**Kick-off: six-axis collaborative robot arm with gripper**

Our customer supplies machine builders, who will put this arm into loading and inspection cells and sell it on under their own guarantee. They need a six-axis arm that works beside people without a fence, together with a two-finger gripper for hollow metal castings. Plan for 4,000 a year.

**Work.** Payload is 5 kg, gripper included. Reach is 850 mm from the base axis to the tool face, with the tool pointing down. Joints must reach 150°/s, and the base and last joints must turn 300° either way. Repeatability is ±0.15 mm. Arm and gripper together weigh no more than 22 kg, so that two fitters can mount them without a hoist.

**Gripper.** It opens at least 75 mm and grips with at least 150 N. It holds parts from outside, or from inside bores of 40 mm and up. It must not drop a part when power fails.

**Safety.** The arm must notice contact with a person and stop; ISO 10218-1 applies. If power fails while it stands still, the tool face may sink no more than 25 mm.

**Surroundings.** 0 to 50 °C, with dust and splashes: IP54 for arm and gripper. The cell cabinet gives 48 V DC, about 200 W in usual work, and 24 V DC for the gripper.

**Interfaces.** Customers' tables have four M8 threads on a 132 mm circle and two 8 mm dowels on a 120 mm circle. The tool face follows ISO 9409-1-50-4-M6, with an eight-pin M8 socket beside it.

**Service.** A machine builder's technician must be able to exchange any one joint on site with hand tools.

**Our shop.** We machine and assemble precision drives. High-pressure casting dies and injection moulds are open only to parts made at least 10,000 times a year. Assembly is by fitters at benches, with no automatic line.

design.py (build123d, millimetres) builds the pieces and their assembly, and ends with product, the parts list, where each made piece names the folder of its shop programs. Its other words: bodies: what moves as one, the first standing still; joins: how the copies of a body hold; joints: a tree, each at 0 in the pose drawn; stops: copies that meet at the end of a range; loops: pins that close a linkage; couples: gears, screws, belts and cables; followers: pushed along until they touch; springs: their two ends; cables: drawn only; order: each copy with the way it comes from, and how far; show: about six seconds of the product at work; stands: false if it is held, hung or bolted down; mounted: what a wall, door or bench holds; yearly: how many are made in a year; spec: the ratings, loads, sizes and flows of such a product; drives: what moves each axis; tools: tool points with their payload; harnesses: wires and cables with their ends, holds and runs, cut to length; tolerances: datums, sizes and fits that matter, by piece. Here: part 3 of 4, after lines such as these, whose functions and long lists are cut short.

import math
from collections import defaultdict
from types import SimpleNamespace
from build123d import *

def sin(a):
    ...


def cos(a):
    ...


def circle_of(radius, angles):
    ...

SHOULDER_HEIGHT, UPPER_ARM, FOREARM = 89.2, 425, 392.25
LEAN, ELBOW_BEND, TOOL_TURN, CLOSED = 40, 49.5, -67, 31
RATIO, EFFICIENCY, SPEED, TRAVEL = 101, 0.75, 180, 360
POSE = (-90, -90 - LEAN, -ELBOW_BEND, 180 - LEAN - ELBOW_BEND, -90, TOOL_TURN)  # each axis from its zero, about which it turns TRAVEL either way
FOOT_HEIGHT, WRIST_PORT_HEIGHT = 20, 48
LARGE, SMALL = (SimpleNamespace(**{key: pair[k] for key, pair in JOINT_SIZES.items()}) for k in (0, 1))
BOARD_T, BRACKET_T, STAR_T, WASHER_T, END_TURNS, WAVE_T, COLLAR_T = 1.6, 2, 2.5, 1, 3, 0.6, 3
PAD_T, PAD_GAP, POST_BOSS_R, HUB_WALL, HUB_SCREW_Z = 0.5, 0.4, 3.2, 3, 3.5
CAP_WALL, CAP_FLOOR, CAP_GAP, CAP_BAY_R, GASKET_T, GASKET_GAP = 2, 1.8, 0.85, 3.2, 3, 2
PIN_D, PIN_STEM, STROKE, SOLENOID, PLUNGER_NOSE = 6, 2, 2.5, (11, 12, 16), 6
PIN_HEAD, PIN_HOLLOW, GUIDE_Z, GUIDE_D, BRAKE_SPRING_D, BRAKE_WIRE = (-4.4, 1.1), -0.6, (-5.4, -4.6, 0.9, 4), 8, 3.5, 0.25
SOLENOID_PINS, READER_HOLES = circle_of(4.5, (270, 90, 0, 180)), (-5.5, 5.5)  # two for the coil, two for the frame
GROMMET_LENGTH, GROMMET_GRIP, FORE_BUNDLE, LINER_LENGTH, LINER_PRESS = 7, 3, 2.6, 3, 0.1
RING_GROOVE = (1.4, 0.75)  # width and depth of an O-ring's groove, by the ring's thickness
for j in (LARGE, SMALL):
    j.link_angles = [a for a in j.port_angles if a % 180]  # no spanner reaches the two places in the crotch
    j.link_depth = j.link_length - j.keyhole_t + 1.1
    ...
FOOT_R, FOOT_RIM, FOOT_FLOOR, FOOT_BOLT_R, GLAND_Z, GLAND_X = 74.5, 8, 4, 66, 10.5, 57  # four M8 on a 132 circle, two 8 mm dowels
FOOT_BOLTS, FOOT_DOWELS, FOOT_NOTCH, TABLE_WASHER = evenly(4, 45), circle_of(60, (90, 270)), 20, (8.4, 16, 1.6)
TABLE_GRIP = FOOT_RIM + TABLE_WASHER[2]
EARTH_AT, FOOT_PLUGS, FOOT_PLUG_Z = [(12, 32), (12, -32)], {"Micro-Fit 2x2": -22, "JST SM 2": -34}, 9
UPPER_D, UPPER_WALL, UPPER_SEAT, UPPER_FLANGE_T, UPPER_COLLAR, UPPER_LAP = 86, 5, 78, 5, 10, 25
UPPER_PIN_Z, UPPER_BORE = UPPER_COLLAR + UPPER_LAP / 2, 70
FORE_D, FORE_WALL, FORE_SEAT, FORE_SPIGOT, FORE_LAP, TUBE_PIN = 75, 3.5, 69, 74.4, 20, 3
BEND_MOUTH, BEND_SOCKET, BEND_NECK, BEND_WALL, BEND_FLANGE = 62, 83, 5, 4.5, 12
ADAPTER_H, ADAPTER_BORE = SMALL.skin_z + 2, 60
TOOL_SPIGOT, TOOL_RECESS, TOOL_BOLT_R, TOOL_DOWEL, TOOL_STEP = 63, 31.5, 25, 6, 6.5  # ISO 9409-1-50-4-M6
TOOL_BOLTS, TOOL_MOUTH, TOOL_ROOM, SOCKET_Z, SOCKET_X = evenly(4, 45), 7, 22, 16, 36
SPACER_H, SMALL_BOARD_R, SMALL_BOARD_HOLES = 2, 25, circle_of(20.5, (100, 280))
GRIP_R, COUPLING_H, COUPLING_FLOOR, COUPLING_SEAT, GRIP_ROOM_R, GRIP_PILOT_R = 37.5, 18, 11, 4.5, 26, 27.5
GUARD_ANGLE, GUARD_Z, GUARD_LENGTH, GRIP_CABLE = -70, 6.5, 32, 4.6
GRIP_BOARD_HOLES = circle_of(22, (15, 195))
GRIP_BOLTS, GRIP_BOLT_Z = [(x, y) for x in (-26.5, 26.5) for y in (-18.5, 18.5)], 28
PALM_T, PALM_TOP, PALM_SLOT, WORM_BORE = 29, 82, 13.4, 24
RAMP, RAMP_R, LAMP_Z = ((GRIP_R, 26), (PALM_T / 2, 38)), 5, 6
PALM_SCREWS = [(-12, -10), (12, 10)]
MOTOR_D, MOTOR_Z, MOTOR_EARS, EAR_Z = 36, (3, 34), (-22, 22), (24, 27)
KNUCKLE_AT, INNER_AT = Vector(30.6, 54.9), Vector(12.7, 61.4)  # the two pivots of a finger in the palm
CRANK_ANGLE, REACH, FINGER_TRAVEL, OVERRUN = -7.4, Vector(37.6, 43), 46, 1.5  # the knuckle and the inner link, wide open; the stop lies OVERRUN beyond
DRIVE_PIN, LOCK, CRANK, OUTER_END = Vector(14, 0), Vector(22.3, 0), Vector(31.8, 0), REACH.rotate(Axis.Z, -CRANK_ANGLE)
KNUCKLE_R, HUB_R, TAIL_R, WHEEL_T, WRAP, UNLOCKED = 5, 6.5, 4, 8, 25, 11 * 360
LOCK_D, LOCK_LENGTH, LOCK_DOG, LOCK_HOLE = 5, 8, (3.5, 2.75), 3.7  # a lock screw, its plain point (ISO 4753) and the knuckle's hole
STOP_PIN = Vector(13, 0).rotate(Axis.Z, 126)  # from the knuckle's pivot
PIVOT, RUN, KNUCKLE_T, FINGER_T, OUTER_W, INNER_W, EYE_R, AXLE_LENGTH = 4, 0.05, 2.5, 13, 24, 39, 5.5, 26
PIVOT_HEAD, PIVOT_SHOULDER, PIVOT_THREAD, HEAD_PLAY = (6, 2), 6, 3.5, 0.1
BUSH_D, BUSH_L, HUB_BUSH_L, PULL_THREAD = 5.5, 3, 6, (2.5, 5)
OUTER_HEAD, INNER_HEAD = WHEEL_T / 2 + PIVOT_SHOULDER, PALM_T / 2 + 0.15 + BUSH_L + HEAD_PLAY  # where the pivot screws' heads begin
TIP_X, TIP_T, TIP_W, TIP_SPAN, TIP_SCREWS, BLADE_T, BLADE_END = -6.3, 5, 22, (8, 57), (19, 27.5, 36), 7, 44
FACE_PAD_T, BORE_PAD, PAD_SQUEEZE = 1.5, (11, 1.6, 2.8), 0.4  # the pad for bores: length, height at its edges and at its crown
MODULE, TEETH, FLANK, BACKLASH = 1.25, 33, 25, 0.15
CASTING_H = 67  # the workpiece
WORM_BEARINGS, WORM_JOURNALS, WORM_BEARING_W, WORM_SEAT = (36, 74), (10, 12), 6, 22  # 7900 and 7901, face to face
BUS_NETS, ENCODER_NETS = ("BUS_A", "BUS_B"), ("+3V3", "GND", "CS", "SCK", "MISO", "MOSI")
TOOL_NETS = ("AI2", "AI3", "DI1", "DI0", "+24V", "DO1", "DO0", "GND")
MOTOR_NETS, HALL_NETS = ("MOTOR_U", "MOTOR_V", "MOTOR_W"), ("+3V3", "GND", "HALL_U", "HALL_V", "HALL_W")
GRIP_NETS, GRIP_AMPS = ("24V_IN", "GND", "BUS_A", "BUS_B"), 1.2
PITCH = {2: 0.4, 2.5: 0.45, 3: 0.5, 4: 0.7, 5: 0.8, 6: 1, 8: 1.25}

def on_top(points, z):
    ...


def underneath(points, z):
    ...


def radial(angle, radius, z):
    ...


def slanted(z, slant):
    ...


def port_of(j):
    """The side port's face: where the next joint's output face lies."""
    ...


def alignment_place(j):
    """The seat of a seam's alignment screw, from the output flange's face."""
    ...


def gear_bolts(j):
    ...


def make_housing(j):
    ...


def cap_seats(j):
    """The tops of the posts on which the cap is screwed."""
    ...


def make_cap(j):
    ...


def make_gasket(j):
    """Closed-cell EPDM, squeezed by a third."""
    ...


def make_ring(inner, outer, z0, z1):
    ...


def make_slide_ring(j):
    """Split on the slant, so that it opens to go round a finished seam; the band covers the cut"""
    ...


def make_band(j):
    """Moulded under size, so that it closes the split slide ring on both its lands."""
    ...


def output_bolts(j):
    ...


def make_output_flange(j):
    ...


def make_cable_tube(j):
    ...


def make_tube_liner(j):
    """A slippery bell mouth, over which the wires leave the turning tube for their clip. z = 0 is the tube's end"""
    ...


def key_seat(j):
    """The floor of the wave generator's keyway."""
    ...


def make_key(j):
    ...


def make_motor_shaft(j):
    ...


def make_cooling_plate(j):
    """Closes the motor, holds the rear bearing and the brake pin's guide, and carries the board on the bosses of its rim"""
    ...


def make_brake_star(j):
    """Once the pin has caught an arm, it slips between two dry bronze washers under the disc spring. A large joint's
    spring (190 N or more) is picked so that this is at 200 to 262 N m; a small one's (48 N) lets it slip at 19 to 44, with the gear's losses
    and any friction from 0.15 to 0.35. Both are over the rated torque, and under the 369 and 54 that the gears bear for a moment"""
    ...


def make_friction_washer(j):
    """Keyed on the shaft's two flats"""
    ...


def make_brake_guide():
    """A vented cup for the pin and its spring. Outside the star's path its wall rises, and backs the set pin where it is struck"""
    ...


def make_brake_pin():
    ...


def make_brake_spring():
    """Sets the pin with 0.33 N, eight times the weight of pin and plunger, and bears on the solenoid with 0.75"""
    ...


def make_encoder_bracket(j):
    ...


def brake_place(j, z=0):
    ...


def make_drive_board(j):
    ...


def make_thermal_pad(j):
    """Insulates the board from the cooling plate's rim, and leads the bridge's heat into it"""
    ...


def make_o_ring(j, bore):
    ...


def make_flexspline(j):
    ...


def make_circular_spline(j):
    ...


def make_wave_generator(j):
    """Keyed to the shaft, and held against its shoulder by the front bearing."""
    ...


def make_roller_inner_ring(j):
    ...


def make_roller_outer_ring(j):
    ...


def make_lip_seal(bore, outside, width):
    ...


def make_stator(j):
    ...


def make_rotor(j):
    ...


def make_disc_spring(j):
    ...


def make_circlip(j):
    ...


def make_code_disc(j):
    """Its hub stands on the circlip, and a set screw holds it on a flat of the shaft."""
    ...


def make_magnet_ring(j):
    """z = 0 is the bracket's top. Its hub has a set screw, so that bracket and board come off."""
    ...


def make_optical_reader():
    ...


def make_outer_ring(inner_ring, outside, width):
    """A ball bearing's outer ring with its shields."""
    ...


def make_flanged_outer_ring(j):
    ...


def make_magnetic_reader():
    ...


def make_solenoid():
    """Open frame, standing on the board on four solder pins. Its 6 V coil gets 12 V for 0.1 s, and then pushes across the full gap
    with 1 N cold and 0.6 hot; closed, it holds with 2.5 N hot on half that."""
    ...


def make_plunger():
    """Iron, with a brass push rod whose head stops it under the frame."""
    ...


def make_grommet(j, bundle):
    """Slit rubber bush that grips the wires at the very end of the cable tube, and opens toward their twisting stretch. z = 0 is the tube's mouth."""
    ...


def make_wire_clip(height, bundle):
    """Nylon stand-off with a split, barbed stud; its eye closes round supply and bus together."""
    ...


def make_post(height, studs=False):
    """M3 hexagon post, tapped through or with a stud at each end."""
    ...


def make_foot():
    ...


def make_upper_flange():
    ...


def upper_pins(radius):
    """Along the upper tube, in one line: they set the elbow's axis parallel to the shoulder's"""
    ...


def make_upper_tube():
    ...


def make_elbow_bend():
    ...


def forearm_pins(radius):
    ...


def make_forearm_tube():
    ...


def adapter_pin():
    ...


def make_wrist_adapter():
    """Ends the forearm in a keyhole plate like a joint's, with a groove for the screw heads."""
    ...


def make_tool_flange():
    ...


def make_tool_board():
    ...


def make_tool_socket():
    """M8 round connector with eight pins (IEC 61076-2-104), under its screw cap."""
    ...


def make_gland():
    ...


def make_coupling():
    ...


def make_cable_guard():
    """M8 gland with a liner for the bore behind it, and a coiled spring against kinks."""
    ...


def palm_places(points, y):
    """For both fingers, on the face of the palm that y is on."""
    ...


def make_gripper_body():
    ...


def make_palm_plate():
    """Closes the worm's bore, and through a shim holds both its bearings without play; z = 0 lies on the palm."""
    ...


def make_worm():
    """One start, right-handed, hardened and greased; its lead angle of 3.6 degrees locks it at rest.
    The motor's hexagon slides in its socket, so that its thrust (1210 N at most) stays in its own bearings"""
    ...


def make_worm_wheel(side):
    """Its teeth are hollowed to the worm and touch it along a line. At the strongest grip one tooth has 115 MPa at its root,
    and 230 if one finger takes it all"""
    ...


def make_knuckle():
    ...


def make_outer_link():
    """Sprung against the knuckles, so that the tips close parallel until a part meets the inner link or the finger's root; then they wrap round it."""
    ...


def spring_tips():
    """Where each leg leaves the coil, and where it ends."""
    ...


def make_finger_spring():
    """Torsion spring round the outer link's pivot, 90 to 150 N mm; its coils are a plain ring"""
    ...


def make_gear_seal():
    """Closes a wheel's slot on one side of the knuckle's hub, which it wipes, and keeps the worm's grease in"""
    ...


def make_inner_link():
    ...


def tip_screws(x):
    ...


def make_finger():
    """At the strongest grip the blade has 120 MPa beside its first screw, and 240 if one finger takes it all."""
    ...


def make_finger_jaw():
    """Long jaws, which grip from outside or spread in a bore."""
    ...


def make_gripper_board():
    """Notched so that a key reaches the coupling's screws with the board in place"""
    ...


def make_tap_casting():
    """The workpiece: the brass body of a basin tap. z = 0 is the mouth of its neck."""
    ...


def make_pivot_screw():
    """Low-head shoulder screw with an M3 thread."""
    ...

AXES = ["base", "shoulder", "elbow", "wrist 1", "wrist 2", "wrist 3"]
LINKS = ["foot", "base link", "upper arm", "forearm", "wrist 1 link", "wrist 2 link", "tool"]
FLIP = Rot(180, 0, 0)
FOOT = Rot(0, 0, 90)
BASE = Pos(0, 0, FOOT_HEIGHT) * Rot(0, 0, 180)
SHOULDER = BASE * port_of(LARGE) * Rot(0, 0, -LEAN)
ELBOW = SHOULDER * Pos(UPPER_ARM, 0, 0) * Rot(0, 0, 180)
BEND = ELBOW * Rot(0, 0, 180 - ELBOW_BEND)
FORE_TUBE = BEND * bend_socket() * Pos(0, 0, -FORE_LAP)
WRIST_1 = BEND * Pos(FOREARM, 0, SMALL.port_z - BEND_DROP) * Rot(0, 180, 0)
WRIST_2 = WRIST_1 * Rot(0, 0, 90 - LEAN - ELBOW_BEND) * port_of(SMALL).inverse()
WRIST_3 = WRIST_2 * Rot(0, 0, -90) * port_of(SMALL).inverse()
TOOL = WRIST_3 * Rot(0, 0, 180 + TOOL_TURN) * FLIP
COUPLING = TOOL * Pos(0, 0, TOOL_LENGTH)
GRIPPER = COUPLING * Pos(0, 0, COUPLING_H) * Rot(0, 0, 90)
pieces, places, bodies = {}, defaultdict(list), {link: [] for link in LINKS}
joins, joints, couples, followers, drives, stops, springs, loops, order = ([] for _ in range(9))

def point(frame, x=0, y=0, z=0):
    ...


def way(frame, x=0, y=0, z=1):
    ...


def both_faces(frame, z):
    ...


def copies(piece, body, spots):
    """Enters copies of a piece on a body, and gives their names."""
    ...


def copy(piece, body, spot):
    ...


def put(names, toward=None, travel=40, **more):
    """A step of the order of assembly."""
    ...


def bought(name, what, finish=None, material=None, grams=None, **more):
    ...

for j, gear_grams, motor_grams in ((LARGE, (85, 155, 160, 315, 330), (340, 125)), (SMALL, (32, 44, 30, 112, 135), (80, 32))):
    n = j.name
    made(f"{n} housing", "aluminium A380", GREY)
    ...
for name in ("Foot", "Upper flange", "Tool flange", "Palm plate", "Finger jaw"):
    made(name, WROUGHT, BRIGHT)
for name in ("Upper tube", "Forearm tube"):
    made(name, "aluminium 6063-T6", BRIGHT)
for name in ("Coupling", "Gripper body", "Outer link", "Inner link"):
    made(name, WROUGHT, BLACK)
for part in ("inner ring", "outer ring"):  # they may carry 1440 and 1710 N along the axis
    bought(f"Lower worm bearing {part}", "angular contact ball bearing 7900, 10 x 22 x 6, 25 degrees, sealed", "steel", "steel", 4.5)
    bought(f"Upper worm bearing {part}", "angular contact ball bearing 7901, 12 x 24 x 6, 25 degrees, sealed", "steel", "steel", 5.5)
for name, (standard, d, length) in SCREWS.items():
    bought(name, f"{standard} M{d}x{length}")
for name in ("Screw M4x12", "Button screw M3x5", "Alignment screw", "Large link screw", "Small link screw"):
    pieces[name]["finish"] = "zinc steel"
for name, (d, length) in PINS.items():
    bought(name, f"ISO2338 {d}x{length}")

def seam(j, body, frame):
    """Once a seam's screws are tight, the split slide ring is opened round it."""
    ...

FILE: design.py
def joint(k, j, frame, output, wires=None):
    """Joint k with its housing at frame and its output flange at output. Joints 0 and 1 stand on their outputs; the others carry the next link there.
    wires: the size of its clip and grommet, if not its own."""
    axis, n = AXES[k], j.name
    case, out = (LINKS[k + 1], LINKS[k]) if k < 2 else (LINKS[k], LINKS[k + 1])
    spin, clutch, catch, latch = f"{axis} rotor", f"{axis} clutch", f"{axis} brake", f"{axis} brake pin"
    back, front, aside, far = way(frame), way(frame, z=-1), way(frame, 1, 0, 0), 2 * j.rim_z

    def part(piece, body=case, z=0):
        return copy(f"{n} {piece}", body, (output if body == out else frame) * Pos(0, 0, z))

    def several(piece, spots, body=case):
        return copies(piece, body, [(output if body == out else frame) * at for at in spots])

    housing, shaft_seal, stator, plate = part("housing"), part("shaft seal", z=j.shoulder_z), part("stator"), part("cooling plate")
    shaft, rotor, cam, key = part("motor shaft", spin), part("rotor", spin), part("wave generator", spin), copy(f"{n} key", spin, frame * key_seat(j))
    hat, outer, output_seal = part("flexspline"), part("crossed roller outer ring"), part("output seal", z=j.outer_z)
    spline, inner, flange, tube = (part(piece, out) for piece in ("circular spline", "crossed roller inner ring", "output flange", "cable tube"))
    sunk = (RING_GROOVE[1] - 0.5) * j.cord
    housing_ring, output_ring = part("housing O-ring", z=j.shoulder_z - sunk), part("output O-ring", out, j.spline_z + sunk)
    liner = part("tube liner", out, j.tube_end)
    front_seal = copy(f"{n} front seal", out, output * Pos(0, 0, j.front_seal_z + j.front_seal_w) * FLIP)
    front_bearing = [part("shaft bearing inner ring", spin, j.front_z), part("shaft bearing outer ring", out, j.front_z)]
    rear_bearing = [part("shaft bearing inner ring", spin, j.rear_z), part("shaft bearing outer ring", case, j.rear_z)]
    tube_bearing = [part("tube bearing inner ring", out, j.bracket_top), part("tube bearing outer ring", case, j.bracket_top)]
    wave, disc = part("wave spring", z=j.rear_z + j.bearing_w), part("motor encoder disc", spin)
    disc_screw = copy("Thread-locked hub screw", spin, frame * radial(0, j.flats / 2 + HUB_WALL, j.disc_screw_z))
    star = copy(f"{n} brake star", clutch, frame * Rot(0, 0, j.brake_angle + 30) * Pos(0, 0, j.star_z))
    washers = [part("friction washer", spin, z) for z in (j.clutch_z, j.star_z + STAR_T)]
    disc_spring, circlip = part("disc spring", spin, j.spring_z), part("circlip", spin, j.circlip_z)
    pad, board, bracket = part("thermal pad", z=j.board_z - PAD_T), part("drive board", z=j.board_z), part("encoder bracket", z=j.bracket_z)
    hub = frame * Rot(0, 0, j.hub_screw_angle) * Pos(0, 0, j.bracket_top)
    magnet = copy(f"{n} output encoder ring", out, hub)
    hub_screw = copy("Thread-locked hub screw", out, hub * radial(0, j.tube_d / 2 + HUB_WALL, HUB_SCREW_Z))
    eye = copy("Motor encoder reader", case, frame * Pos(2.5 - j.disc_r, 0, j.board_z) * FLIP)
    reader = copy("Output encoder reader", case, frame * Pos(j.reader_x, 0, j.bracket_top))
    clip = copy(f"{wires or n} wire clip", case, frame * Rot(0, 0, j.clip_angle) * Pos(j.clip_r, 0, j.bracket_top))
    grommet = copy(f"{wires or n} grommet", out, output * Pos(0, 0, j.mouth_z))
    brake, floor = frame * brake_place(j, j.board_top), frame * brake_place(j, j.plate_z)
    solenoid, plunger = copy("Brake solenoid", case, brake), copy("Brake plunger", catch, brake)
    guide, spring, pin = copy("Brake guide", case, floor), copy("Brake spring", case, floor * Pos(0, 0, GUIDE_Z[1])), copy("Brake pin", latch, floor)
    long_screw = f"Screw M{j.bolt}x{j.gear_bolt_length}"
    gear_screws = several(long_screw, underneath(gear_bolts(j), j.outer_z))
    output_screws = several(long_screw, underneath(output_bolts(j), j.sunk_z), out)
    plate_screws = several("Screw M3x10", on_top(j.plate_bolts, j.plate_z))
    reader_screws = several("Screw M2x6", on_top([(j.reader_x, y) for y in READER_HOLES], j.bracket_top + 4))
    posts = several(f"{n} board post", [Rot(0, 0, a) * Pos(j.post_r, 0, j.board_top) for a in j.post_angles])
    cap_posts = [copy(f"Cap post {h}", case, frame * Rot(0, 0, a) * Pos(j.post_r, 0, j.bracket_top)) for a, h in zip(j.post_angles, j.cap_posts)]
    gasket, cap = copy(f"{n} gasket", case, frame * slanted(j.rim_z, j.slant)), part("cap")
    cap_screws = several("Button screw M3x5", [at * Pos(0, 0, CAP_FLOOR) for at in cap_seats(j)])

    # The rear outer ring's bond cures while its wave spring preloads both shaft bearings.
    joins.extend([[stator, housing, "glue"], [rotor, shaft, "glue"], [tube_bearing[1], bracket, "glue"],
                  [shaft_seal, housing, "press"], [output_seal, outer, "press"], [front_seal, flange, "press"],
                  [tube, flange, "press"], [grommet, tube, "press"], [liner, tube, "press"], [guide, plate, "press"],
                  [clip, bracket, "snap"], [circlip, shaft, "snap"],
                  [front_bearing[0], shaft, "press"], [rear_bearing[0], shaft, "press"], [tube_bearing[0], tube, "press"],
                  [rear_bearing[1], plate, "glue"], [gasket, housing, "glue"], [solenoid, board, "solder"], [eye, board, "solder"]])
    # There are no hard stops. Folded beyond about 150 degrees, the elbow can bring the wrist against the arm or the base; the controller stops it at 130.
    joints.extend([{"name": axis, "type": "hinge", "on": LINKS[k], "moves": LINKS[k + 1],
                    "at": point(frame, z=j.outer_z + 8), "axis": back, "range": [-TRAVEL - POSE[k], TRAVEL - POSE[k]]},
                   {"name": spin, "type": "hinge", "on": case, "moves": spin, "at": point(frame, z=j.rear_z), "axis": back},
                   {"name": clutch, "type": "hinge", "on": spin, "moves": clutch, "at": point(frame, z=j.star_z + STAR_T / 2), "axis": back,
                    "holds_by": [washers[1], star]},
                   {"name": catch, "type": "slide", "on": case, "moves": catch, "at": point(brake), "axis": back, "range": [0, STROKE]},
                   {"name": latch, "type": "slide", "on": case, "moves": latch, "at": point(floor), "axis": back, "range": [0, STROKE]}])
    couples.append({"follows": spin, "drive": axis, "ratio": -RATIO if k < 2 else RATIO, "between": [cam, hat if k < 2 else spline], "unit": True})
    drives.extend([{"joint": axis, "by": [stator, rotor], "rated": j.rated, "peak": j.peak, "speed": SPEED, "brake": True},
                   {"joint": catch, "by": [solenoid, plunger], "rated": 0.3, "peak": 1, "speed": 100}])  # across the full gap, on 6 and 12 V
    stops.extend({"joint": catch, "at": at, "between": [plunger, solenoid]} for at in (0, STROKE))
    followers.append({"joint": latch, "between": [pin, plunger], "toward": 1})
    springs.append({"copy": spring, "from": [case, point(floor, z=GUIDE_Z[1])], "to": [latch, point(floor, z=PIN_HOLLOW)]})

    # The rotor is bonded against its collar on the bench, and the shaft goes in and comes out from the cap side with all that it carries.
    # The cable tube is pressed into the bare flange on a ring anvil, so that no bearing takes that force.
    steps = [put(housing), put(shaft_seal, front, far), put(stator, back, far),
             {"group": spin, "steps": [put(shaft), put(key, aside, 10), put(rotor, back, 60), put(rear_bearing, back), put(wave, back),
                                       {"group": f"{axis} plate", "steps": [put(plate), put(guide, back)]}, put(f"@{axis} plate", back),
                                       *[put(piece, back) for piece in (washers[0], star, washers[1], disc_spring, circlip, disc)],
                                       put(disc_screw, aside, 5)]},
             put(f"@{spin}", back, far), put(plate_screws, back, far),
             {"group": f"{axis} gear", "steps": [put([hat, spline, cam, inner, outer]), put(housing_ring, back), put(output_ring, front)]},
             put(f"@{axis} gear", front, far), put(gear_screws, front, 60), put(output_seal, front), put(front_bearing, front),
             {"group": f"{axis} flange", "steps": [put(flange), put(tube, front, far), put(front_seal, back, far)]},
             put(f"@{axis} flange", front, far), put(output_screws, front),
             put(spring, back, 60), put(pin, back, 60), put(pad, back, far),
             {"group": f"{axis} board", "steps": [put(board), put(eye, front), put([solenoid, plunger], back)]},
             put(f"@{axis} board", back, far), put(posts, back, 60), put(bracket, back, 60),
             put(tube_bearing, back), put(magnet, back), put(hub_screw, way(hub, 1, 0, 0), 10),
             put(reader, back), put(reader_screws, back), put(liner, back), put(clip, back), put(cap_posts, back), put(grommet, front)]
    closing = [put(gasket, back, 70), put(cap, back, 70), put(cap_screws, back, 20), *seam(j, case, frame)]
    return SimpleNamespace(axis=axis, size=j, frame=frame, output=output, case=case, out=out, steps=steps, closing=closing,
                           board=board, stator=stator, reader=reader, clip=clip, grommet=grommet, last=cap_posts[0])


def link_screws(j, body, face):
    """The hexagon screws of a seam, started in the piece that lies against the keyhole plate."""
    spots = [face * Rot(0, 0, a) * Pos(j.link_r, 0, j.keyhole_t) * Rot(0, 0, 30) for a in j.link_angles]
    return put(copies(f"{j.name} link screw", body, spots), way(face), 20)


def alignment_screw(j, body, face, screw="Alignment screw"):
    at = face * alignment_place(j)
    return put(copy(screw, body, at), way(at), 20)


def bayonet(name, steps, j, face, side, body, **screw):
    """A group is entered over the screw heads, twisted home and aligned. side: 1 if it brings the keyholes, -1 if it brings the screws."""
    return [{"group": name, "steps": steps},
            put(f"@{name}", way(face, z=side), 30, turn={"at": point(face), "axis": way(face), "angle": -side * j.twist}),
            alignment_screw(j, body, face, **screw)]


def spigot_clip(piece, body, host, face, bore, z):
    """A wire clip that stands inside a tube's end piece."""
    at = face * radial(0, bore / 2, z) * FLIP
    clip = copy(piece, body, at)
    joins.append([clip, host, "snap"])
    return SimpleNamespace(step=put(clip, way(at), 10), hold={"by": clip, "at": point(at, z=LARGE.clip_h), "along": way(face)})


# ================================================================ the arm, from the foot outward
HALF_TURN = Rot(0, 0, 180)
ARM = [joint(0, LARGE, BASE, FOOT * Pos(0, 0, FOOT_HEIGHT)), joint(1, LARGE, SHOULDER, BASE * port_of(LARGE)),
       joint(2, LARGE, ELBOW, BEND * HALF_TURN, "Forearm"), joint(3, SMALL, WRIST_1, WRIST_2 * port_of(SMALL)),
       joint(4, SMALL, WRIST_2, WRIST_3 * port_of(SMALL)), joint(5, SMALL, WRIST_3, TOOL * FLIP * HALF_TURN)]
base, shoulder, elbow, wrist_1, wrist_2, wrist_3 = ARM

GLAND = FOOT * radial(0, GLAND_X, GLAND_Z)
earth_screws = copies("Earth screw", "foot", [FOOT * at for at in on_top(EARTH_AT, FOOT_FLOOR + 0.8)])
table_washers, table_bolts = (copies(piece, "foot", [FOOT * at for at in on_top(circle_of(FOOT_BOLT_R, FOOT_BOLTS), z)])
                              for piece, z in (("Table washer", FOOT_RIM), ("Table bolt", TABLE_GRIP)))
order += [put(copy("Foot", "foot", FOOT)), put(table_washers, [0, 0, 1]), put(table_bolts, [0, 0, 1]),
          put(copy("Cable gland", "foot", GLAND), way(GLAND)), put(earth_screws, [0, 0, 1])]
for unit in (base, shoulder):
    order += [link_screws(LARGE, unit.out, unit.output), *bayonet(f"{unit.axis} joint", unit.steps, LARGE, unit.output, 1, unit.out)]

LOW_END, HIGH_END = SHOULDER * port_of(LARGE), ELBOW * port_of(LARGE)
upper_tube, upper_flanges = copy("Upper tube", "upper arm",
                                 LOW_END * Pos(0, 0, UPPER_COLLAR)), copies("Upper flange", "upper arm", [LOW_END, HIGH_END])
low_screws, high_screws = (copies("Screw M4x12", "upper arm", [end * at for at in on_top(circle_of(LARGE.link_r, LARGE.port_angles), UPPER_FLANGE_T)])
                           for end in (LOW_END, HIGH_END))
pin_spots = [LOW_END * Pos(0, 0, UPPER_COLLAR) * at for at in upper_pins(UPPER_D / 2 - 8)]
arm_pins = copies("Upper arm pin", "upper arm", pin_spots)
joins += [join for flange, pin in zip(upper_flanges, arm_pins) for join in ([flange, upper_tube, "glue"], [pin, flange, "press"])]
arm_clips = [spigot_clip("Large wire clip", "upper arm", flange, end, UPPER_BORE, UPPER_PIN_Z)
             for flange, end in zip(upper_flanges, (LOW_END, HIGH_END))]
order += [{"group": "upper tube", "steps": [put(upper_tube), put(upper_flanges[0], way(HIGH_END)), put(upper_flanges[1], way(LOW_END)),
                                            put(arm_pins, way(pin_spots[0])), *[clip.step for clip in arm_clips]]},
          put("@upper tube", way(LOW_END)), alignment_screw(LARGE, "upper arm", LOW_END), *[put(screw, way(LOW_END), 20) for screw in low_screws],
          {"group": "elbow joint", "steps": elbow.steps}, put("@elbow joint", way(LOW_END)), alignment_screw(LARGE, "upper arm", HIGH_END),
          *[put(screw, way(HIGH_END), 20) for screw in high_screws]]

ADAPTER = WRIST_1 * port_of(SMALL)
bend, fore_tube, adapter = copy("Elbow bend", "forearm", BEND), copy("Forearm tube", "forearm", FORE_TUBE), copy("Wrist adapter", "forearm", ADAPTER)
pin_spots = [FORE_TUBE * forearm_pins(r - 8)[k] for k, r in enumerate((BEND_SOCKET / 2, FORE_D / 2 - 0.5))]
fore_pins = copies("Forearm pin", "forearm", pin_spots)
joins += [[fore_tube, bend, "glue"], [adapter, fore_tube, "glue"], [fore_pins[0], bend, "press"], [fore_pins[1], adapter, "press"]]
fore_clip = spigot_clip("Forearm wire clip", "forearm", adapter, ADAPTER, ADAPTER_BORE, adapter_pin().position.Z)
order += bayonet("forearm", [put(bend), put(fore_tube, way(FORE_TUBE)), put(adapter, way(FORE_TUBE)), fore_clip.step,
                             *[put(pin, way(at)) for pin, at in zip(fore_pins, pin_spots)],
                             link_screws(LARGE, "forearm", BEND)], LARGE, elbow.output, -1, "forearm")
for unit in (wrist_1, wrist_2, wrist_3):
    face = unit.frame * port_of(SMALL)
    order += bayonet(f"{unit.axis} joint", [*unit.steps, link_screws(SMALL, unit.case, face)], SMALL, face, -1, unit.case)


def small_board(piece, frame, holes):
    """A round board on two spacers; frame lies on its underside."""
    return [put(copies("Board spacer", "tool", [frame * at for at in on_top(holes, -SPACER_H)]), way(frame)),
            put(copy(piece, "tool", frame), way(frame)),
            put(copies("Screw M2x8", "tool", [frame * at for at in on_top(holes, BOARD_T)]), way(frame))]


bought("Board spacer", "spacer 2.2 x 4 x 2", "nickel", "brass", 0.15)
SOCKET, TOOL_BOARD = TOOL * radial(0, SOCKET_X, SOCKET_Z), TOOL * Pos(0, 0, TOOL_ROOM - SPACER_H) * FLIP
order += bayonet("tool flange", [put(copy("Tool flange", "tool", TOOL)),
                                 *small_board("Tool board", TOOL_BOARD, [(x, -y) for x, y in SMALL_BOARD_HOLES]),
                                 put(copy("Tool socket", "tool", SOCKET), way(SOCKET)), link_screws(SMALL, "tool", wrist_3.output)],
                 SMALL, wrist_3.output, -1, "tool", screw="Thread-locked alignment screw")
order += [step for unit in ARM for step in unit.closing] + seam(SMALL, "forearm", ADAPTER)

# ================================================================ the gripper
TIPWARD, INWARD = way(GRIPPER), way(GRIPPER, z=-1)
GUARD, GRIP_BOARD = COUPLING * radial(GUARD_ANGLE, GRIP_R - 1, GUARD_Z), COUPLING * Pos(0, 0, COUPLING_FLOOR + SPACER_H)
LAMP = GRIPPER * radial(-90, GRIP_R - 11.8, LAMP_Z)
dowel, coupling = copy("Tool dowel", "tool", COUPLING * Pos(TOOL_BOLT_R, 0, -5)), copy("Coupling", "tool", COUPLING)
order += [{"group": "coupling", "steps": [put(coupling), put(dowel, INWARD)]}, put("@coupling", TIPWARD),
          put(copies("Thread-locked screw M6x12", "tool", [COUPLING * at for at in on_top(circle_of(TOOL_BOLT_R, TOOL_BOLTS), COUPLING_SEAT)]),
              TIPWARD),
          put(copy("Cable guard", "tool", GUARD), way(GUARD)), *small_board("Gripper board", GRIP_BOARD, GRIP_BOARD_HOLES)]

palm, palm_plate = copy("Gripper body", "tool", GRIPPER), copy("Palm plate", "tool", GRIPPER * Pos(0, 0, PALM_TOP))
lamp = copy("Light pipe", "tool", LAMP)
grip_motor, worm = [copy("Gripper motor", "tool", GRIPPER), copy("Gripper motor shaft", "worm", GRIPPER)], copy("Worm", "worm", GRIPPER)
lower, upper = ([copy(f"{which} worm bearing {part} ring", body, GRIPPER * at) for part, body in (("inner", "worm"), ("outer", "tool"))]
                for which, at in (("Lower", Pos(0, 0, WORM_BEARINGS[0] + WORM_BEARING_W) * FLIP), ("Upper", Pos(0, 0, WORM_BEARINGS[1]))))
joins += [[dowel, coupling, "press"], [lamp, palm, "press"], [lower[0], worm, "press"], [upper[0], worm, "press"]]
joints.append({"name": "worm", "type": "hinge", "on": "tool", "moves": "worm", "at": point(GRIPPER, z=KNUCKLE_AT.Y), "axis": TIPWARD})
drives.append({"joint": "grip", "by": grip_motor, "rated": 5, "peak": 25, "speed": 96})  # the worm passes 42% of the power

hand = [put(palm), put(lamp, way(LAMP)), put(grip_motor, INWARD, 60),
        put(copies("Screw M3x8", "tool", [GRIPPER * at for at in underneath([(x, 0) for x in MOTOR_EARS], EAR_Z[0])]), INWARD),
        {"group": "worm shaft", "steps": [put(worm), put(lower, INWARD), put(upper, TIPWARD)]}, put("@worm shaft", TIPWARD, 70),
        put(copy("Worm shim", "tool", GRIPPER * Pos(0, 0, WORM_BEARINGS[1] + WORM_BEARING_W)), TIPWARD), put(palm_plate, TIPWARD),
        put(copies("Palm screw", "tool", [GRIPPER * at for at in on_top(PALM_SCREWS, PALM_TOP + 4)]), TIPWARD)]

PARALLEL = {"right outer link": 0, "left outer link": 0}  # as their springs hold them
for k, (side, wheel_piece) in enumerate((("right", "Worm wheel"), ("left", "Left worm wheel"))):
    flat = GRIPPER * Rot(0, 0, 180 * k) * Rot(90, 0, 0)  # x outward, y toward the tips
    face, rear, outward = way(flat), way(flat, z=-1), way(flat, 1, 0, 0)
    crank_body, outer_body, link_body, finger_body, *lock_bodies = (
        f"{side} {name}" for name in ("knuckle", "outer link", "inner link", "finger", "lock", "second lock"))
    crank, tip = flat * Pos(KNUCKLE_AT) * Rot(0, 0, CLOSED + CRANK_ANGLE), flat * Pos(INNER_AT + REACH.rotate(Axis.Z, CLOSED))
    swing = flat * Pos(INNER_AT) * Rot(0, 0, CLOSED + math.degrees(math.atan2(REACH.Y, REACH.X)))
    knee, lock_seats = crank * Pos(CRANK), dict(zip(lock_bodies, both_faces(crank * Pos(LOCK), OUTER_W / 2)))
    wheel, outer_link, inner_link = copy(wheel_piece, crank_body, crank), copy("Outer link", outer_body, crank), copy("Inner link", link_body, swing)
    knuckles = copies("Knuckle", crank_body, [crank * Pos(0, 0, z) for z in (WHEEL_T / 2, -WHEEL_T / 2 - KNUCKLE_T)])
    spring, spacer = copy("Finger spring", crank_body, knee), copy("Pivot spacer", crank_body, knee * Pos(0, 0, -WHEEL_T / 2))
    seals = copies("Gear seal", "tool", both_faces(flat * Pos(KNUCKLE_AT), 0))
    finger, jaw = copy("Finger", finger_body, tip), copy("Finger jaw", finger_body, tip)
    pad_spots = {"Finger pad": tip * Pos(TIP_X, sum(TIP_SPAN) / 2, 0) * Rot(0, -90, 0),
                 "Bore pad": tip * Pos(TIP_X + TIP_T, TIP_SPAN[1] - BORE_PAD[0] / 2, 0) * Rot(0, 90, 0)}
    pads = {copy(piece, finger_body, at): at for piece, at in pad_spots.items()}
    joins += [[pad, jaw, "glue"] for pad in pads] + [[seal, palm, "glue"] for seal in seals]
    drive_pin = copy("Pin 4x12", crank_body, crank * Pos(DRIVE_PIN) * Pos(0, 0, -6))
    axle, stop_pin = (copy("Pin 4x26", "tool", GRIPPER * palm_places([p], PALM_T / 2)[k] * FLIP) for p in (KNUCKLE_AT, KNUCKLE_AT + STOP_PIN))
    end_pin, tip_pin = copy("Pin 4x24", outer_body, crank * Pos(OUTER_END) * Pos(0, 0, -12)), copy("Pin 4x40", link_body, tip * Pos(0, 0, -20))
    knee_screws = copies("Pivot screw", crank_body, both_faces(knee, OUTER_HEAD))
    link_pivots = copies("Pivot screw", "tool", both_faces(swing, INNER_HEAD))
    hub_bushes = copies("Knuckle bush", crank_body, both_faces(crank, WHEEL_T / 2 + KNUCKLE_T - HUB_BUSH_L))
    knee_bushes = copies("Pivot bush", outer_body, both_faces(knee, OUTER_HEAD - HEAD_PLAY - BUSH_L))
    link_bushes = copies("Pivot bush", link_body, both_faces(swing, INNER_HEAD - HEAD_PLAY - BUSH_L))
    finger_bushes = copies("Pivot bush", finger_body,
                           [at for p in (Vector(), KNUCKLE_AT - INNER_AT) for at in both_faces(tip * Pos(p), FINGER_T / 2 - BUSH_L)])
    bushed = {outer_link: knee_bushes, inner_link: link_bushes, finger: finger_bushes, wheel: hub_bushes,
              knuckles[0]: hub_bushes[:1], knuckles[1]: hub_bushes[1:]}
    joins += [[bush, link, "press"] for link, bushes in bushed.items() for bush in bushes]
    joins += [[tip_pin, inner_link, "press"], [end_pin, outer_link, "press"], [axle, palm, "press"], [stop_pin, palm, "press"],
              *[[drive_pin, piece, "press"] for piece in (wheel, *knuckles)]]
    name = crank_body if k else "grip"
    stroke = {} if k else {"range": [-CLOSED - OVERRUN, FINGER_TRAVEL - CLOSED], "after": {"workpiece": 30, **PARALLEL}}
    # The lock screws keep the fingers parallel while they spread in a bore; without them they can wrap round a part.
    joints += [{"name": name, "type": "hinge", "on": "tool", "moves": crank_body, "at": point(crank), "axis": face, **stroke},
               {"name": outer_body, "type": "hinge", "on": crank_body, "moves": outer_body, "at": point(knee), "axis": rear, "range": [0, WRAP],
                "after": {"workpiece": 30, **dict.fromkeys(lock_bodies, UNLOCKED), "grip": 0}},
               *[{"name": body, "type": "screw", "on": outer_body, "moves": body, "at": point(seat), "axis": way(seat),
                  "pitch": PITCH[LOCK_D], "range": [0, UNLOCKED], "comes_out": True} for body, seat in lock_seats.items()],
               {"name": link_body, "type": "hinge", "on": "tool", "moves": link_body, "at": point(swing), "axis": face},
               {"name": finger_body, "type": "hinge", "on": link_body, "moves": finger_body, "at": point(tip), "axis": face}]
    loops.append({"between": [finger_body, outer_body], "at": point(crank * Pos(OUTER_END)), "axis": face})
    couples.append({"follows": name, "drive": "worm", "ratio": 1 / TEETH, "between": [wheel, worm]} if k else
                   {"follows": "worm", "drive": "grip", "ratio": TEETH, "between": [worm, wheel]})
    stops += [{"joint": outer_body, "at": at, "between": [outer_link, knuckles[0]]} for at in (0, WRAP)]
    stops += [] if k else [{"joint": "grip", "at": -CLOSED - OVERRUN, "between": [wheel, stop_pin]}]
    (_, outer_leg), (_, crank_leg) = spring_tips()
    springs.append({"copy": spring, "to": [outer_body, point(knee, *outer_leg)], "from": [crank_body, point(knee, *crank_leg)]})
    hand += [{"group": crank_body, "steps": [put(knuckles[1]), put(drive_pin, face), put(wheel, face), put(spacer, face), put(spring, face),
                                             put(knuckles[0], face), put(hub_bushes[0], face), put(hub_bushes[1], rear),
                                             {"group": outer_body, "steps": [put(outer_link), put(knee_bushes[0], face), put(knee_bushes[1], rear)]},
                                             put(f"@{outer_body}", way(crank, 0, 1, 0)), put(knee_screws[0], face), put(knee_screws[1], rear),
                                             *[put(copy("Finger lock screw", body, seat), way(seat)) for body, seat in lock_seats.items()]]},
             put(f"@{crank_body}", outward, 60), put([axle, stop_pin], way(GRIPPER, 0, 1, 0)),
             *[put(seal, way(flat, 0.8, y, 0), 30) for seal, y in zip(seals, (0.6, -0.6))],
             {"group": link_body, "steps": [put(inner_link), put(link_bushes[0], face), put(link_bushes[1], rear)]},
             put(f"@{link_body}", way(swing, 1, 0, 0), 60), put(link_pivots[0], face), put(link_pivots[1], rear),
             {"group": finger_body, "steps": [put(finger), put(finger_bushes[::2], face), put(finger_bushes[1::2], rear),
                                              put(jaw, way(flat, -1, 0, 0)),
                                              put(copies("Button screw M3x12", finger_body, [tip * at for at in tip_screws(TIP_X + TIP_T + BLADE_T)]),
                                                  outward),
                                              *[put(pad, way(at)) for pad, at in pads.items()]]},
             put(f"@{finger_body}", TIPWARD), put(tip_pin, face, 50), put(end_pin, face)]
order += [{"group": "gripper", "steps": hand}, put("@gripper", TIPWARD),
          *[put(screw, TIPWARD, 45) for screw in copies("Screw M4x35", "tool", [GRIPPER * at for at in on_top(GRIP_BOLTS, GRIP_BOLT_Z)])]]

WORKPIECE = GRIPPER * Pos(0, 0, (INNER_AT + REACH.rotate(Axis.Z, CLOSED)).Y + BLADE_END + 1.5) * Rot(0, 0, -36)
order.append(put(copy("Tap casting", "workpiece", WORKPIECE), TIPWARD))
joints.append({"name": "workpiece", "type": "slide", "on": "tool", "moves": "workpiece",
               "at": point(WORKPIECE), "axis": TIPWARD, "range": [0, 90], "comes_out": True,
               "holds_by": ["Bore pad-1", "Tap casting-1"]})


def lowered(drop):
    out, up = UPPER_ARM * sin(LEAN) + FOREARM * sin(LEAN + ELBOW_BEND), UPPER_ARM * cos(LEAN) + FOREARM * cos(LEAN + ELBOW_BEND) - drop
    bent = math.degrees(math.acos((out**2 + up**2 - UPPER_ARM**2 - FOREARM**2) / (2 * UPPER_ARM * FOREARM)))
    lean = math.degrees(math.atan2(out, up) - math.atan2(FOREARM * sin(bent), UPPER_ARM + FOREARM * cos(bent)))
    return {"shoulder": round(LEAN - lean, 2), "elbow": round(ELBOW_BEND - bent, 2), "wrist 1": round(LEAN + ELBOW_BEND - lean - bent, 2)}


DROP = math.floor(point(WORKPIECE, z=CASTING_H)[2])
RAISED, LOWERED = lowered(0), lowered(DROP)

# ================================================================ wiring
# Rails: 48 V from the control box (4.2 A in usual work, 12 A for seconds, behind its slow 8 A fuse) passes from board to board beside one
#   RS-485 pair, which is twisted from plug to plug. Up to the elbow each pole has two wires and two pins, which bear 10 A together;
#   beyond it wires and plugs bear 3 A or more, behind the 3 A fuse of the elbow's board.
#   Each drive board makes 12 V 0.7 A (gate drivers, brake) and 3.3 V 0.3 A (controllers, encoders) from it;
#   the tool board makes 12 or 24 V 0.6 A for its socket, when it is told to.
#   The gripper has its own cable from the control box, outside the arm: 24 V 1.5 A and RS-485, under a screen that is earthed at the box.
# Motors: three-phase bridge of the joint's board, socket J5 (rated 11.0 A, peak 14.7 A in the large joints; 1.6 and 4.1 A in the small).
#   The gripper's is on J2 of its board (1.2 A; 5 A until the worm holds the grip, which stalled takes 1.3 A from the 24 V).
# Brakes: solenoid soldered to the board, between one switch of each controller; without power its spring sets the pin into the star.
#   To let go, the motor backs the star off the pin, and the coil gets 0.5 A for 0.1 s and 0.25 A from then on.
# Encoders: the motor's reader is soldered under the board, the output's plugs into J6; the gripper's Hall sensors into J3 of its board.
# Stop: the pendant's button has the control box slow the arm and then cut the 48 V; under 33 V all bridges stop and all brakes drop.
# In a joint the wires lie loose along the axis for 125 mm (small: 99), from the grommet at the output to the liner. A full turn twists them
#   2880 (3620) degrees a metre, where AWG22 bears 2990 (AWG26: 3950).
# They are threaded and clipped while each joint and the upper tube lie on the bench; at a seam only their free end is left to plug in.
# The base cable is 6 m long; here it ends just outside the foot
harnesses, KEYED = [], "by the length of its branch"
COLOURS, PHASE_COLOURS = ("white", "brown", "green", "yellow", "grey", "pink", "blue", "red"), ("red", "white", "black")


def socket(unit, name, **more):
    return {"board": unit.board, "ref": f"J{list(unit.size.sockets).index(name) + 1}", **more}


def axis_side(unit, power="axis"):
    """A link's wires in the joint through which they pass: their plugs, and their way from there to the seam."""
    j, frame, clip, grommet = unit.size, unit.frame, f"{unit.axis} clip", f"{unit.axis} grommet"
    eye = frame * Rot(0, 0, j.clip_angle) * Pos(j.clip_r, 0, j.bracket_top + j.clip_h)
    holds = {clip: {"by": unit.clip, "at": point(eye), "along": way(eye, 1, 0, 0)},
             grommet: {"by": unit.grommet, "at": point(frame, z=j.mouth_z), "along": way(frame), "after": unit.grommet}}
    return SimpleNamespace(plugs=[socket(unit, name, fitted_in_place=True, keyed=KEYED) for name in (f"{power} power", "axis data")], holds=holds,
                           via=[[branch, clip, through, point(eye, -j.liner_bore / 2, 0, -1), point(frame, z=j.tube_end - 6), grommet]
                                for branch, through in zip(j.branches["axis"], j.through)], spare=(0, 0))


def port_side(unit, after):
    """A link's wires in the joint whose side port they enter; they are drawn up beside the board as that seam closes."""
    j, frame = unit.size, unit.frame
    return SimpleNamespace(plugs=[socket(unit, name, keyed=KEYED, after=after) for name in ("port power", "port data")], holds={},
                           via=[[point(frame, *j.fork), point(frame, j.fork[0], j.fork[1] / 3, j.port_z + j.tube_d)]] * 2, spare=j.branches["port"])


def plain_side(*plugs, via=((), ())):
    return SimpleNamespace(plugs=plugs, holds={}, via=via, spare=(0, 0))


def link_harness(name, after, first, second, via, gauge, amps, supply=SMALL.power_pins, **clips):
    """The supply's wires and the bus's twisted pair, side by side. All are fine-stranded and thin-walled, and bear twist."""
    kinds = (("wires", supply, gauge, "red", 2 * amps / len(supply)), ("bus pair", BUS_NETS, 26, "white", 0.05))
    for k, (kind, nets, size, colour, load) in enumerate(kinds):
        middle, free = list(via), [n for n, item in enumerate(via) if isinstance(item, int)]
        middle[free[0]] += first.spare[k]
        middle[free[-1]] += second.spare[k]
        trunk = ["in", *first.via[k], *middle, *second.via[k][::-1], "out"]
        held = [n for n, item in enumerate(trunk) if isinstance(item, str)]
        runs = [trunk[a:b + 1] for a, b in zip(held, held[1:])]
        harnesses.append({
            "name": f"{name} {kind}", "after": after, "ends": {"in": first.plugs[k], "out": second.plugs[k]},
            "holds": first.holds | second.holds | clips,
            "runs": [{"via": run, "cover": "twisted"} if k else {"via": run, "cover": "braid"} if run[-1] == "far" else run for run in runs],
            "wires": [[net, f"in.{pin}", f"out.{pin}", f"AWG{size} {colour if pin % 2 else 'black'} flex PTFE", load]
                      for pin, net in enumerate(nets, 1)]})


def leads(name, after, source, plug, length, via, nets, sizes, amps):
    """The wires that a bought unit comes with, crimped into a plug."""
    harnesses.append({"name": name, "after": after, "ends": {"unit": {"by": "lead", **source}, "plug": plug},
                      "runs": [["unit", length, *via, "plug"]],
                      "wires": [[net, f"unit.{k}", f"plug.{k}", size, load] for k, (net, size, load) in enumerate(zip(nets, sizes, amps), 1)]})


def cores(nets, colours, amps):
    return [[net, str(pin), str(pin), colour, load] for pin, (net, colour, load) in enumerate(zip(nets, colours, amps), 1)]


def foot_plugs(side, mates, **more):
    """One half of each of the two plug pairs that lie in the foot."""
    return [{"on": "Foot-1", "by": kind, "at": point(FOOT, x, 0, FOOT_PLUG_Z), "out": way(FOOT, 0, side, 0), "row": way(FOOT, 1, 0, 0),
             "mates": mate, **more} for (kind, x), mate in zip(FOOT_PLUGS.items(), mates)]


def in_foot(*points):
    return [point(FOOT, x, y, FOOT_PLUG_Z) for x, y in points]


# The base cable's cores: net, where each ends in the foot, colour and size, amps. Both screens end in one drain wire.
BASE_CORES = [*[(net, f"power.{pin}", f"{'red' if pin % 2 else 'black'} 0.5 mm2", 4) for pin, net in enumerate(LARGE.power_pins, 1)],
              ("BUS_A", "data.1", "white 0.14 mm2", 0.05), ("BUS_B", "data.2", "black 0.14 mm2", 0.05),
              ("PE", "earth.1", "green-yellow 1.0 mm2", 0), ("SCREEN", "screen.1", "grey 0.5 mm2", 0)]
GRIP_CORES = cores(GRIP_NETS, ("red", "black", "white", "green"), (1.5, 1.5, 0.05, 0.05))
harnesses.append({
    "name": "Base cable", "after": "Earth screw-1",
    "ends": {"box": {"by": "open", "at": point(FOOT, 200, 0, 5), "out": way(GLAND, z=-1)},
             "strip": {"by": "strip", "at": point(GLAND, z=-22), "along": way(GLAND, z=-1)},
             **dict(zip(("power", "data"), foot_plugs(1, ("Base wires.in", "Base bus pair.in"), fitted_in_place=True))),
             **{name: {"on": screw, "by": "ring M3", "at": point(FOOT, x, y, FOOT_FLOOR), "out": way(FOOT, 0, -y / abs(y), 0), "row": [0, 0, 1]}
                for name, screw, (x, y) in zip(("earth", "screen"), earth_screws, EARTH_AT)}},
    "holds": {"gland": {"by": "Cable gland-1", "at": point(GLAND, z=8), "along": way(GLAND)}},
    "runs": [["box", 135.2, "gland", 30, "strip"], ["strip", 36, "earth"], ["strip", 36, "screen"],
             ["strip", 78, *in_foot((10, 16), (-14, 22)), "power"], {"via": ["strip", 92, *in_foot((10, 19), (-24, 25)), "data"], "cover": "twisted"}],
    "cables": [{"kind": "4x0.5 grey screened cable with earth core and screened twisted pair", "d": 7, "from": "box", "to": "strip",
                "cores": cores(*zip(*[(net, size, amps) for net, _, size, amps in BASE_CORES]))}],
    "wires": [[net, f"strip.{pin}", end, size, amps] for pin, (net, end, size, amps) in enumerate(BASE_CORES, 1)]})
link_harness("Base", base.last, plain_side(*foot_plugs(-1, ("Base cable.power", "Base cable.data")), via=(in_foot((-12, -22)), in_foot((-18, -26)))),
             axis_side(base), [62], 22, 8, LARGE.power_pins)
link_harness("Shoulder", shoulder.last, port_side(base, "@shoulder joint"), axis_side(shoulder), [48], 22, 8, LARGE.power_pins)
link_harness("Upper arm", arm_clips[1].hold["by"], port_side(shoulder, "@upper tube"), port_side(elbow, "@elbow joint"),
             [72, "near", 250, "far", 72], 22, 8, LARGE.power_pins, near=arm_clips[0].hold, far=arm_clips[1].hold)
link_harness("Forearm", elbow.last, axis_side(elbow, "wrist"), port_side(wrist_1, "@wrist 1 joint"),
             [356, point(BEND, 15, 0, -38), point(FORE_TUBE, z=30), "far", 60], 22, 3, ("+48V_WRIST>+48V", "GND"),
             far=fore_clip.hold | {"after": "@forearm"})
link_harness("Wrist 2", wrist_1.last, axis_side(wrist_1), port_side(wrist_2, "@wrist 2 joint"), [36], 26, 2.4)
link_harness("Wrist 3", wrist_2.last, axis_side(wrist_2), port_side(wrist_3, "@wrist 3 joint"), [36], 26, 1.4)
link_harness("Tool", wrist_3.last, axis_side(wrist_3),
             plain_side(*[{"board": "Tool board-1", "ref": ref} for ref in ("J1", "J3")],
                        via=[[point(TOOL, x, side * y, 10) for x, y in ((8, 11), (-2, 19))] for side in (-1, 1)]), [62], 26, 0.4)

for unit in ARM:
    j, frame, title = unit.size, unit.frame, unit.axis.capitalize()
    notch, head = frame * radial(j.lead_angle, j.stator_r - 2.2, j.sleeve_z - 4), frame * Pos(j.reader_x - 4, 0, j.bracket_top + 4.7)
    leads(f"{title} motor leads", unit.stator, {"on": unit.stator, "at": point(notch), "out": way(notch), "row": way(notch, 0, 1, 0),
                                                "pitch": j.lead_pitch}, socket(unit, "motor", after=unit.last),
          j.leads[0], [point(frame, j.fork[0], j.sleeve_r * sin(j.lead_angle), j.board_z)], MOTOR_NETS,
          [f"AWG{j.lead_gauge} {colour} PTFE" for colour in PHASE_COLOURS], [j.amps] * 3)
    leads(f"{title} encoder lead", unit.last,
          {"on": unit.reader, "at": point(head), "out": way(head, -1, 0, 0), "row": way(head, 0, 1, 0), "pitch": 0.8}, socket(unit, "encoder"),
          j.leads[1], [], ENCODER_NETS, [f"AWG30 {colour} PTFE" for colour in COLOURS], [0.05] * 6)

leads("Tool socket leads", "Tool socket-1",
      {"on": "Tool socket-1", "at": point(SOCKET, z=-7), "out": way(SOCKET, z=-1), "row": way(SOCKET, 0, 1, 0), "pitch": 0.8},
      {"board": "Tool board-1", "ref": "J2", "fitted_in_place": True}, 14, [], TOOL_NETS,
      [f"AWG28 {colour} PTFE" for colour in COLOURS], (0.01, 0.01, 0.01, 0.01, 0.6, 0.3, 0.3, 0.6))
for name, ref, turn, nets, gauge, colours, amps in (("motor", "J2", 180, MOTOR_NETS, 22, PHASE_COLOURS, GRIP_AMPS),
                                                    ("encoder", "J3", 0, HALL_NETS, 28, COLOURS, 0.02)):
    tail = GRIPPER * radial(turn + 130, MOTOR_D / 2, 16)
    leads(f"Gripper {name} leads", "Gripper motor-1",
          {"on": "Gripper motor-1", "at": point(tail), "out": way(tail, 0, -0.8, 0.6), "row": TIPWARD, "pitch": 1.2},
          {"board": "Gripper board-1", "ref": ref}, 60, [point(GRIPPER, x, y, 16) for x, y in circle_of(22, (turn + 90, turn + 45))], nets,
          [f"AWG{gauge} {colour} PTFE" for colour in colours], [amps] * len(nets))

# The gripper's cable loops round the wrist; from there it hangs free to the table, on its way to the control box.
# It is drawn before the elastic straps that come in the box hold it to the arm.
CABLE_LOOP, CABLE_DROP = [[-76, -842, 335], [-39, -815, 346], [-31, -774, 357], [-52, -738, 357], [-77, -721, 335]], [-84, -714, 295]
hanging = {"d": GRIP_CABLE, "finish": "black rubber",
           "through": [["tool", CABLE_DROP, [0, 0, -1]], ["foot", [-150, -670, 32], [-0.5, 0.4, -1]],
                       ["foot", [-168, -626, GRIP_CABLE / 2], [0, 1, 0]],
                       ["foot", [-168, -450, GRIP_CABLE / 2], [0, 1, 0]]]}
harnesses.append({
    "name": "Gripper cable", "after": "Cable guard-1",
    "ends": {"box": {"by": "open", "body": "tool", "at": CABLE_DROP, "out": [0, 0, 1]},
             "strip": {"by": "strip", "body": "tool", "at": point(GUARD, z=-22), "along": way(GUARD, z=-1)},
             "pads": {"board": "Gripper board-1", "ref": "J1", "out": INWARD}},
    "holds": {"guard": {"by": "Cable guard-1", "at": point(GUARD, z=GUARD_LENGTH / 2), "along": way(GUARD)}},
    "runs": [["strip", 38, "guard", 265, *CABLE_LOOP, "box"], ["strip", 26, "pads"]],
    "cables": [{"kind": "4x0.25 screened robot cable, twisted in pairs", "d": GRIP_CABLE, "from": "box", "to": "strip",
                "cores": GRIP_CORES}],
    "wires": [[net, f"strip.{pin}", f"pads.{pin}", f"0.25 mm2 {colour}", amps] for net, pin, _, colour, amps in GRIP_CORES]})


def placed(piece, shape):
    return [at * shape for at in places[piece]]


if __name__ == "__main__":
    assembly = Compound(children=[
        *placed("Large housing", make_housing(LARGE)),  # Large housing
        *placed("Large cap", make_cap(LARGE)),  # Large cap
        *placed("Large gasket", make_gasket(LARGE)),  # Large gasket
        *placed("Large slide ring", make_slide_ring(LARGE)),  # Large slide ring
        *placed("Large band", make_band(LARGE)),  # Large band
        *placed("Large output flange", make_output_flange(LARGE)),  # Large output flange
        *placed("Large cable tube", make_cable_tube(LARGE)),  # Large cable tube
        *placed("Large tube liner", make_tube_liner(LARGE)),  # Large tube liner
        *placed("Large motor shaft", make_motor_shaft(LARGE)),  # Large motor shaft
        *placed("Large cooling plate", make_cooling_plate(LARGE)),  # Large cooling plate
        *placed("Large brake star", make_brake_star(LARGE)),  # Large brake star
        *placed("Large thermal pad", make_thermal_pad(LARGE)),  # Large thermal pad
        *placed("Large drive board", make_drive_board(LARGE)),  # Large drive board
        *placed("Large encoder bracket", make_encoder_bracket(LARGE)),  # Large encoder bracket
        *placed("Large flexspline", make_flexspline(LARGE)),  # Large flexspline
        *placed("Large circular spline", make_circular_spline(LARGE)),  # Large circular spline
        *placed("Large wave generator", make_wave_generator(LARGE)),  # Large wave generator
        *placed("Large crossed roller inner ring", make_roller_inner_ring(LARGE)),  # Large crossed roller inner ring
        *placed("Large crossed roller outer ring", make_roller_outer_ring(LARGE)),  # Large crossed roller outer ring
        *placed("Large stator", make_stator(LARGE)),  # Large stator
        *placed("Large rotor", make_rotor(LARGE)),  # Large rotor
        *placed("Large shaft seal", make_lip_seal(LARGE.shaft_d, LARGE.seal_d, LARGE.seal_w)),  # Large shaft seal
        *placed("Large output seal", make_lip_seal(2 * LARGE.spline_r, 2 * LARGE.output_seal_r, 3)),  # Large output seal
        *placed("Large shaft bearing inner ring",
                make_ring(LARGE.journal / 2, LARGE.inner_ring_d / 2, 0, LARGE.bearing_w)),  # Large shaft bearing inner ring
        *placed("Large shaft bearing outer ring",
                make_outer_ring(LARGE.inner_ring_d, LARGE.bearing_d, LARGE.bearing_w)),  # Large shaft bearing outer ring
        *placed("Large tube bearing inner ring", make_ring(LARGE.tube_d / 2, LARGE.tube_d / 2 + 1, -3.2, 0.8)),  # Large tube bearing inner ring
        *placed("Large tube bearing outer ring", make_flanged_outer_ring(LARGE)),  # Large tube bearing outer ring
        *placed("Large wave spring", make_ring(LARGE.bearing_d / 2 - 2.2, LARGE.bearing_d / 2 - 0.2, 0, WAVE_T)),  # Large wave spring
        *placed("Large front seal", make_lip_seal(LARGE.journal, LARGE.front_seal_d, LARGE.front_seal_w)),  # Large front seal
        *placed("Large output O-ring", make_o_ring(LARGE, LARGE.spline_ring)),  # Large output O-ring
        *placed("Large housing O-ring", make_o_ring(LARGE, LARGE.hat_ring)),  # Large housing O-ring
        *placed("Large key", make_key(LARGE)),  # Large key
        *placed("Large friction washer", make_friction_washer(LARGE)),  # Large friction washer
        *placed("Large disc spring", make_disc_spring(LARGE)),  # Large disc spring
        *placed("Large circlip", make_circlip(LARGE)),  # Large circlip
        *placed("Large grommet", make_grommet(LARGE, LARGE.bundle)),  # Large grommet
        *placed("Large motor encoder disc", make_code_disc(LARGE)),  # Large motor encoder disc
        *placed("Large output encoder ring", make_magnet_ring(LARGE)),  # Large output encoder ring
        *placed("Large wire clip", make_wire_clip(LARGE.clip_h, LARGE.bundle)),  # Large wire clip
        *placed("Large board post", make_post(LARGE.post_h, studs=True)),  # Large board post
        *placed("Small housing", make_housing(SMALL)),  # Small housing
        *placed("Small cap", make_cap(SMALL)),  # Small cap
        *placed("Small gasket", make_gasket(SMALL)),  # Small gasket
        *placed("Small slide ring", make_slide_ring(SMALL)),  # Small slide ring
        *placed("Small band", make_band(SMALL)),  # Small band
        *placed("Small output flange", make_output_flange(SMALL)),  # Small output flange
        *placed("Small cable tube", make_cable_tube(SMALL)),  # Small cable tube
        *placed("Small tube liner", make_tube_liner(SMALL)),  # Small tube liner
        *placed("Small motor shaft", make_motor_shaft(SMALL)),  # Small motor shaft
        *placed("Small cooling plate", make_cooling_plate(SMALL)),  # Small cooling plate
        *placed("Small brake star", make_brake_star(SMALL)),  # Small brake star
        *placed("Small thermal pad", make_thermal_pad(SMALL)),  # Small thermal pad
        *placed("Small drive board", make_drive_board(SMALL)),  # Small drive board
        *placed("Small encoder bracket", make_encoder_bracket(SMALL)),  # Small encoder bracket
        *placed("Small flexspline", make_flexspline(SMALL)),  # Small flexspline
        *placed("Small circular spline", make_circular_spline(SMALL)),  # Small circular spline
        *placed("Small wave generator", make_wave_generator(SMALL)),  # Small wave generator
        *placed("Small crossed roller inner ring", make_roller_inner_ring(SMALL)),  # Small crossed roller inner ring
        *placed("Small crossed roller outer ring", make_roller_outer_ring(SMALL)),  # Small crossed roller outer ring
        *placed("Small stator", make_stator(SMALL)),  # Small stator
        *placed("Small rotor", make_rotor(SMALL)),  # Small rotor
        *placed("Small shaft seal", make_lip_seal(SMALL.shaft_d, SMALL.seal_d, SMALL.seal_w)),  # Small shaft seal
        *placed("Small output seal", make_lip_seal(2 * SMALL.spline_r, 2 * SMALL.output_seal_r, 3)),  # Small output seal
        *placed("Small shaft bearing inner ring",
                make_ring(SMALL.journal / 2, SMALL.inner_ring_d / 2, 0, SMALL.bearing_w)),  # Small shaft bearing inner ring
        *placed("Small shaft bearing outer ring",
                make_outer_ring(SMALL.inner_ring_d, SMALL.bearing_d, SMALL.bearing_w)),  # Small shaft bearing outer ring
        *placed("Small tube bearing inner ring", make_ring(SMALL.tube_d / 2, SMALL.tube_d / 2 + 1, -3.2, 0.8)),  # Small tube bearing inner ring
        *placed("Small tube bearing outer ring", make_flanged_outer_ring(SMALL)),  # Small tube bearing outer ring
        *placed("Small wave spring", make_ring(SMALL.bearing_d / 2 - 2.2, SMALL.bearing_d / 2 - 0.2, 0, WAVE_T)),  # Small wave spring
        *placed("Small front seal", make_lip_seal(SMALL.journal, SMALL.front_seal_d, SMALL.front_seal_w)),  # Small front seal
        *placed("Small output O-ring", make_o_ring(SMALL, SMALL.spline_ring)),  # Small output O-ring
        *placed("Small housing O-ring", make_o_ring(SMALL, SMALL.hat_ring)),  # Small housing O-ring
        *placed("Small key", make_key(SMALL)),  # Small key
        *placed("Small friction washer", make_friction_washer(SMALL)),  # Small friction washer
        *placed("Small disc spring", make_disc_spring(SMALL)),  # Small disc spring
        *placed("Small circlip", make_circlip(SMALL)),  # Small circlip
        *placed("Small grommet", make_grommet(SMALL, SMALL.bundle)),  # Small grommet
        *placed("Small motor encoder disc", make_code_disc(SMALL)),  # Small motor encoder disc
        *placed("Small output encoder ring", make_magnet_ring(SMALL)),  # Small output encoder ring
        *placed("Small wire clip", make_wire_clip(SMALL.clip_h, SMALL.bundle)),  # Small wire clip
        *placed("Small board post", make_post(SMALL.post_h, studs=True)),  # Small board post
        *placed("Cap post 7", make_post(7)),  # Cap post 7
        *placed("Cap post 10", make_post(10)),  # Cap post 10
        *placed("Cap post 20", make_post(20)),  # Cap post 20
        *placed("Forearm wire clip", make_wire_clip(LARGE.clip_h, FORE_BUNDLE)),  # Forearm wire clip
        *placed("Forearm grommet", make_grommet(LARGE, FORE_BUNDLE)),  # Forearm grommet
        *placed("Brake pin", make_brake_pin()),  # Brake pin
        *placed("Brake guide", make_brake_guide()),  # Brake guide
        *placed("Foot", make_foot()),  # Foot
        *placed("Upper flange", make_upper_flange()),  # Upper flange
        *placed("Upper tube", make_upper_tube()),  # Upper tube
        *placed("Elbow bend", make_elbow_bend()),  # Elbow bend
        *placed("Forearm tube", make_forearm_tube()),  # Forearm tube
        *placed("Wrist adapter", make_wrist_adapter()),  # Wrist adapter
        *placed("Tool flange", make_tool_flange()),  # Tool flange
        *placed("Tool board", make_tool_board()),  # Tool board
        *placed("Tool socket", make_tool_socket()),  # Tool socket
        *placed("Coupling", make_coupling()),  # Coupling
        *placed("Cable guard", make_cable_guard()),  # Cable guard
        *placed("Gripper board", make_gripper_board()),  # Gripper board
        *placed("Gripper body", make_gripper_body()),  # Gripper body
        *placed("Palm plate", make_palm_plate()),  # Palm plate
        *placed("Worm", make_worm()),  # Worm
        *placed("Worm wheel", make_worm_wheel("right")),  # Worm wheel
        *placed("Left worm wheel", make_worm_wheel("left")),  # Left worm wheel
        *placed("Gear seal", make_gear_seal()),  # Gear seal
        *placed("Finger spring", make_finger_spring()),  # Finger spring
        *placed("Pivot screw", make_pivot_screw()),  # Pivot screw
        *placed("Pivot spacer", make_ring(1.5, 2.5, 0, WHEEL_T)),  # Pivot spacer
        *placed("Knuckle", make_knuckle()),  # Knuckle
        *placed("Outer link", make_outer_link()),  # Outer link
        *placed("Inner link", make_inner_link()),  # Inner link
        *placed("Finger", make_finger()),  # Finger
        *placed("Finger jaw", make_finger_jaw()),  # Finger jaw
        *placed("Tap casting", make_tap_casting()),  # Tap casting
        *placed("Brake solenoid", make_solenoid()),  # Brake solenoid
        *placed("Brake plunger", make_plunger()),  # Brake plunger
        *placed("Brake spring", make_brake_spring()),  # Brake spring
        *placed("Motor encoder reader", make_optical_reader()),  # Motor encoder reader
        *placed("Output encoder reader", make_magnetic_reader()),  # Output encoder reader

        *placed("Cable gland", make_gland()),  # Cable gland
        *placed("Board spacer", make_ring(1.1, 2, 0, SPACER_H)),  # Board spacer
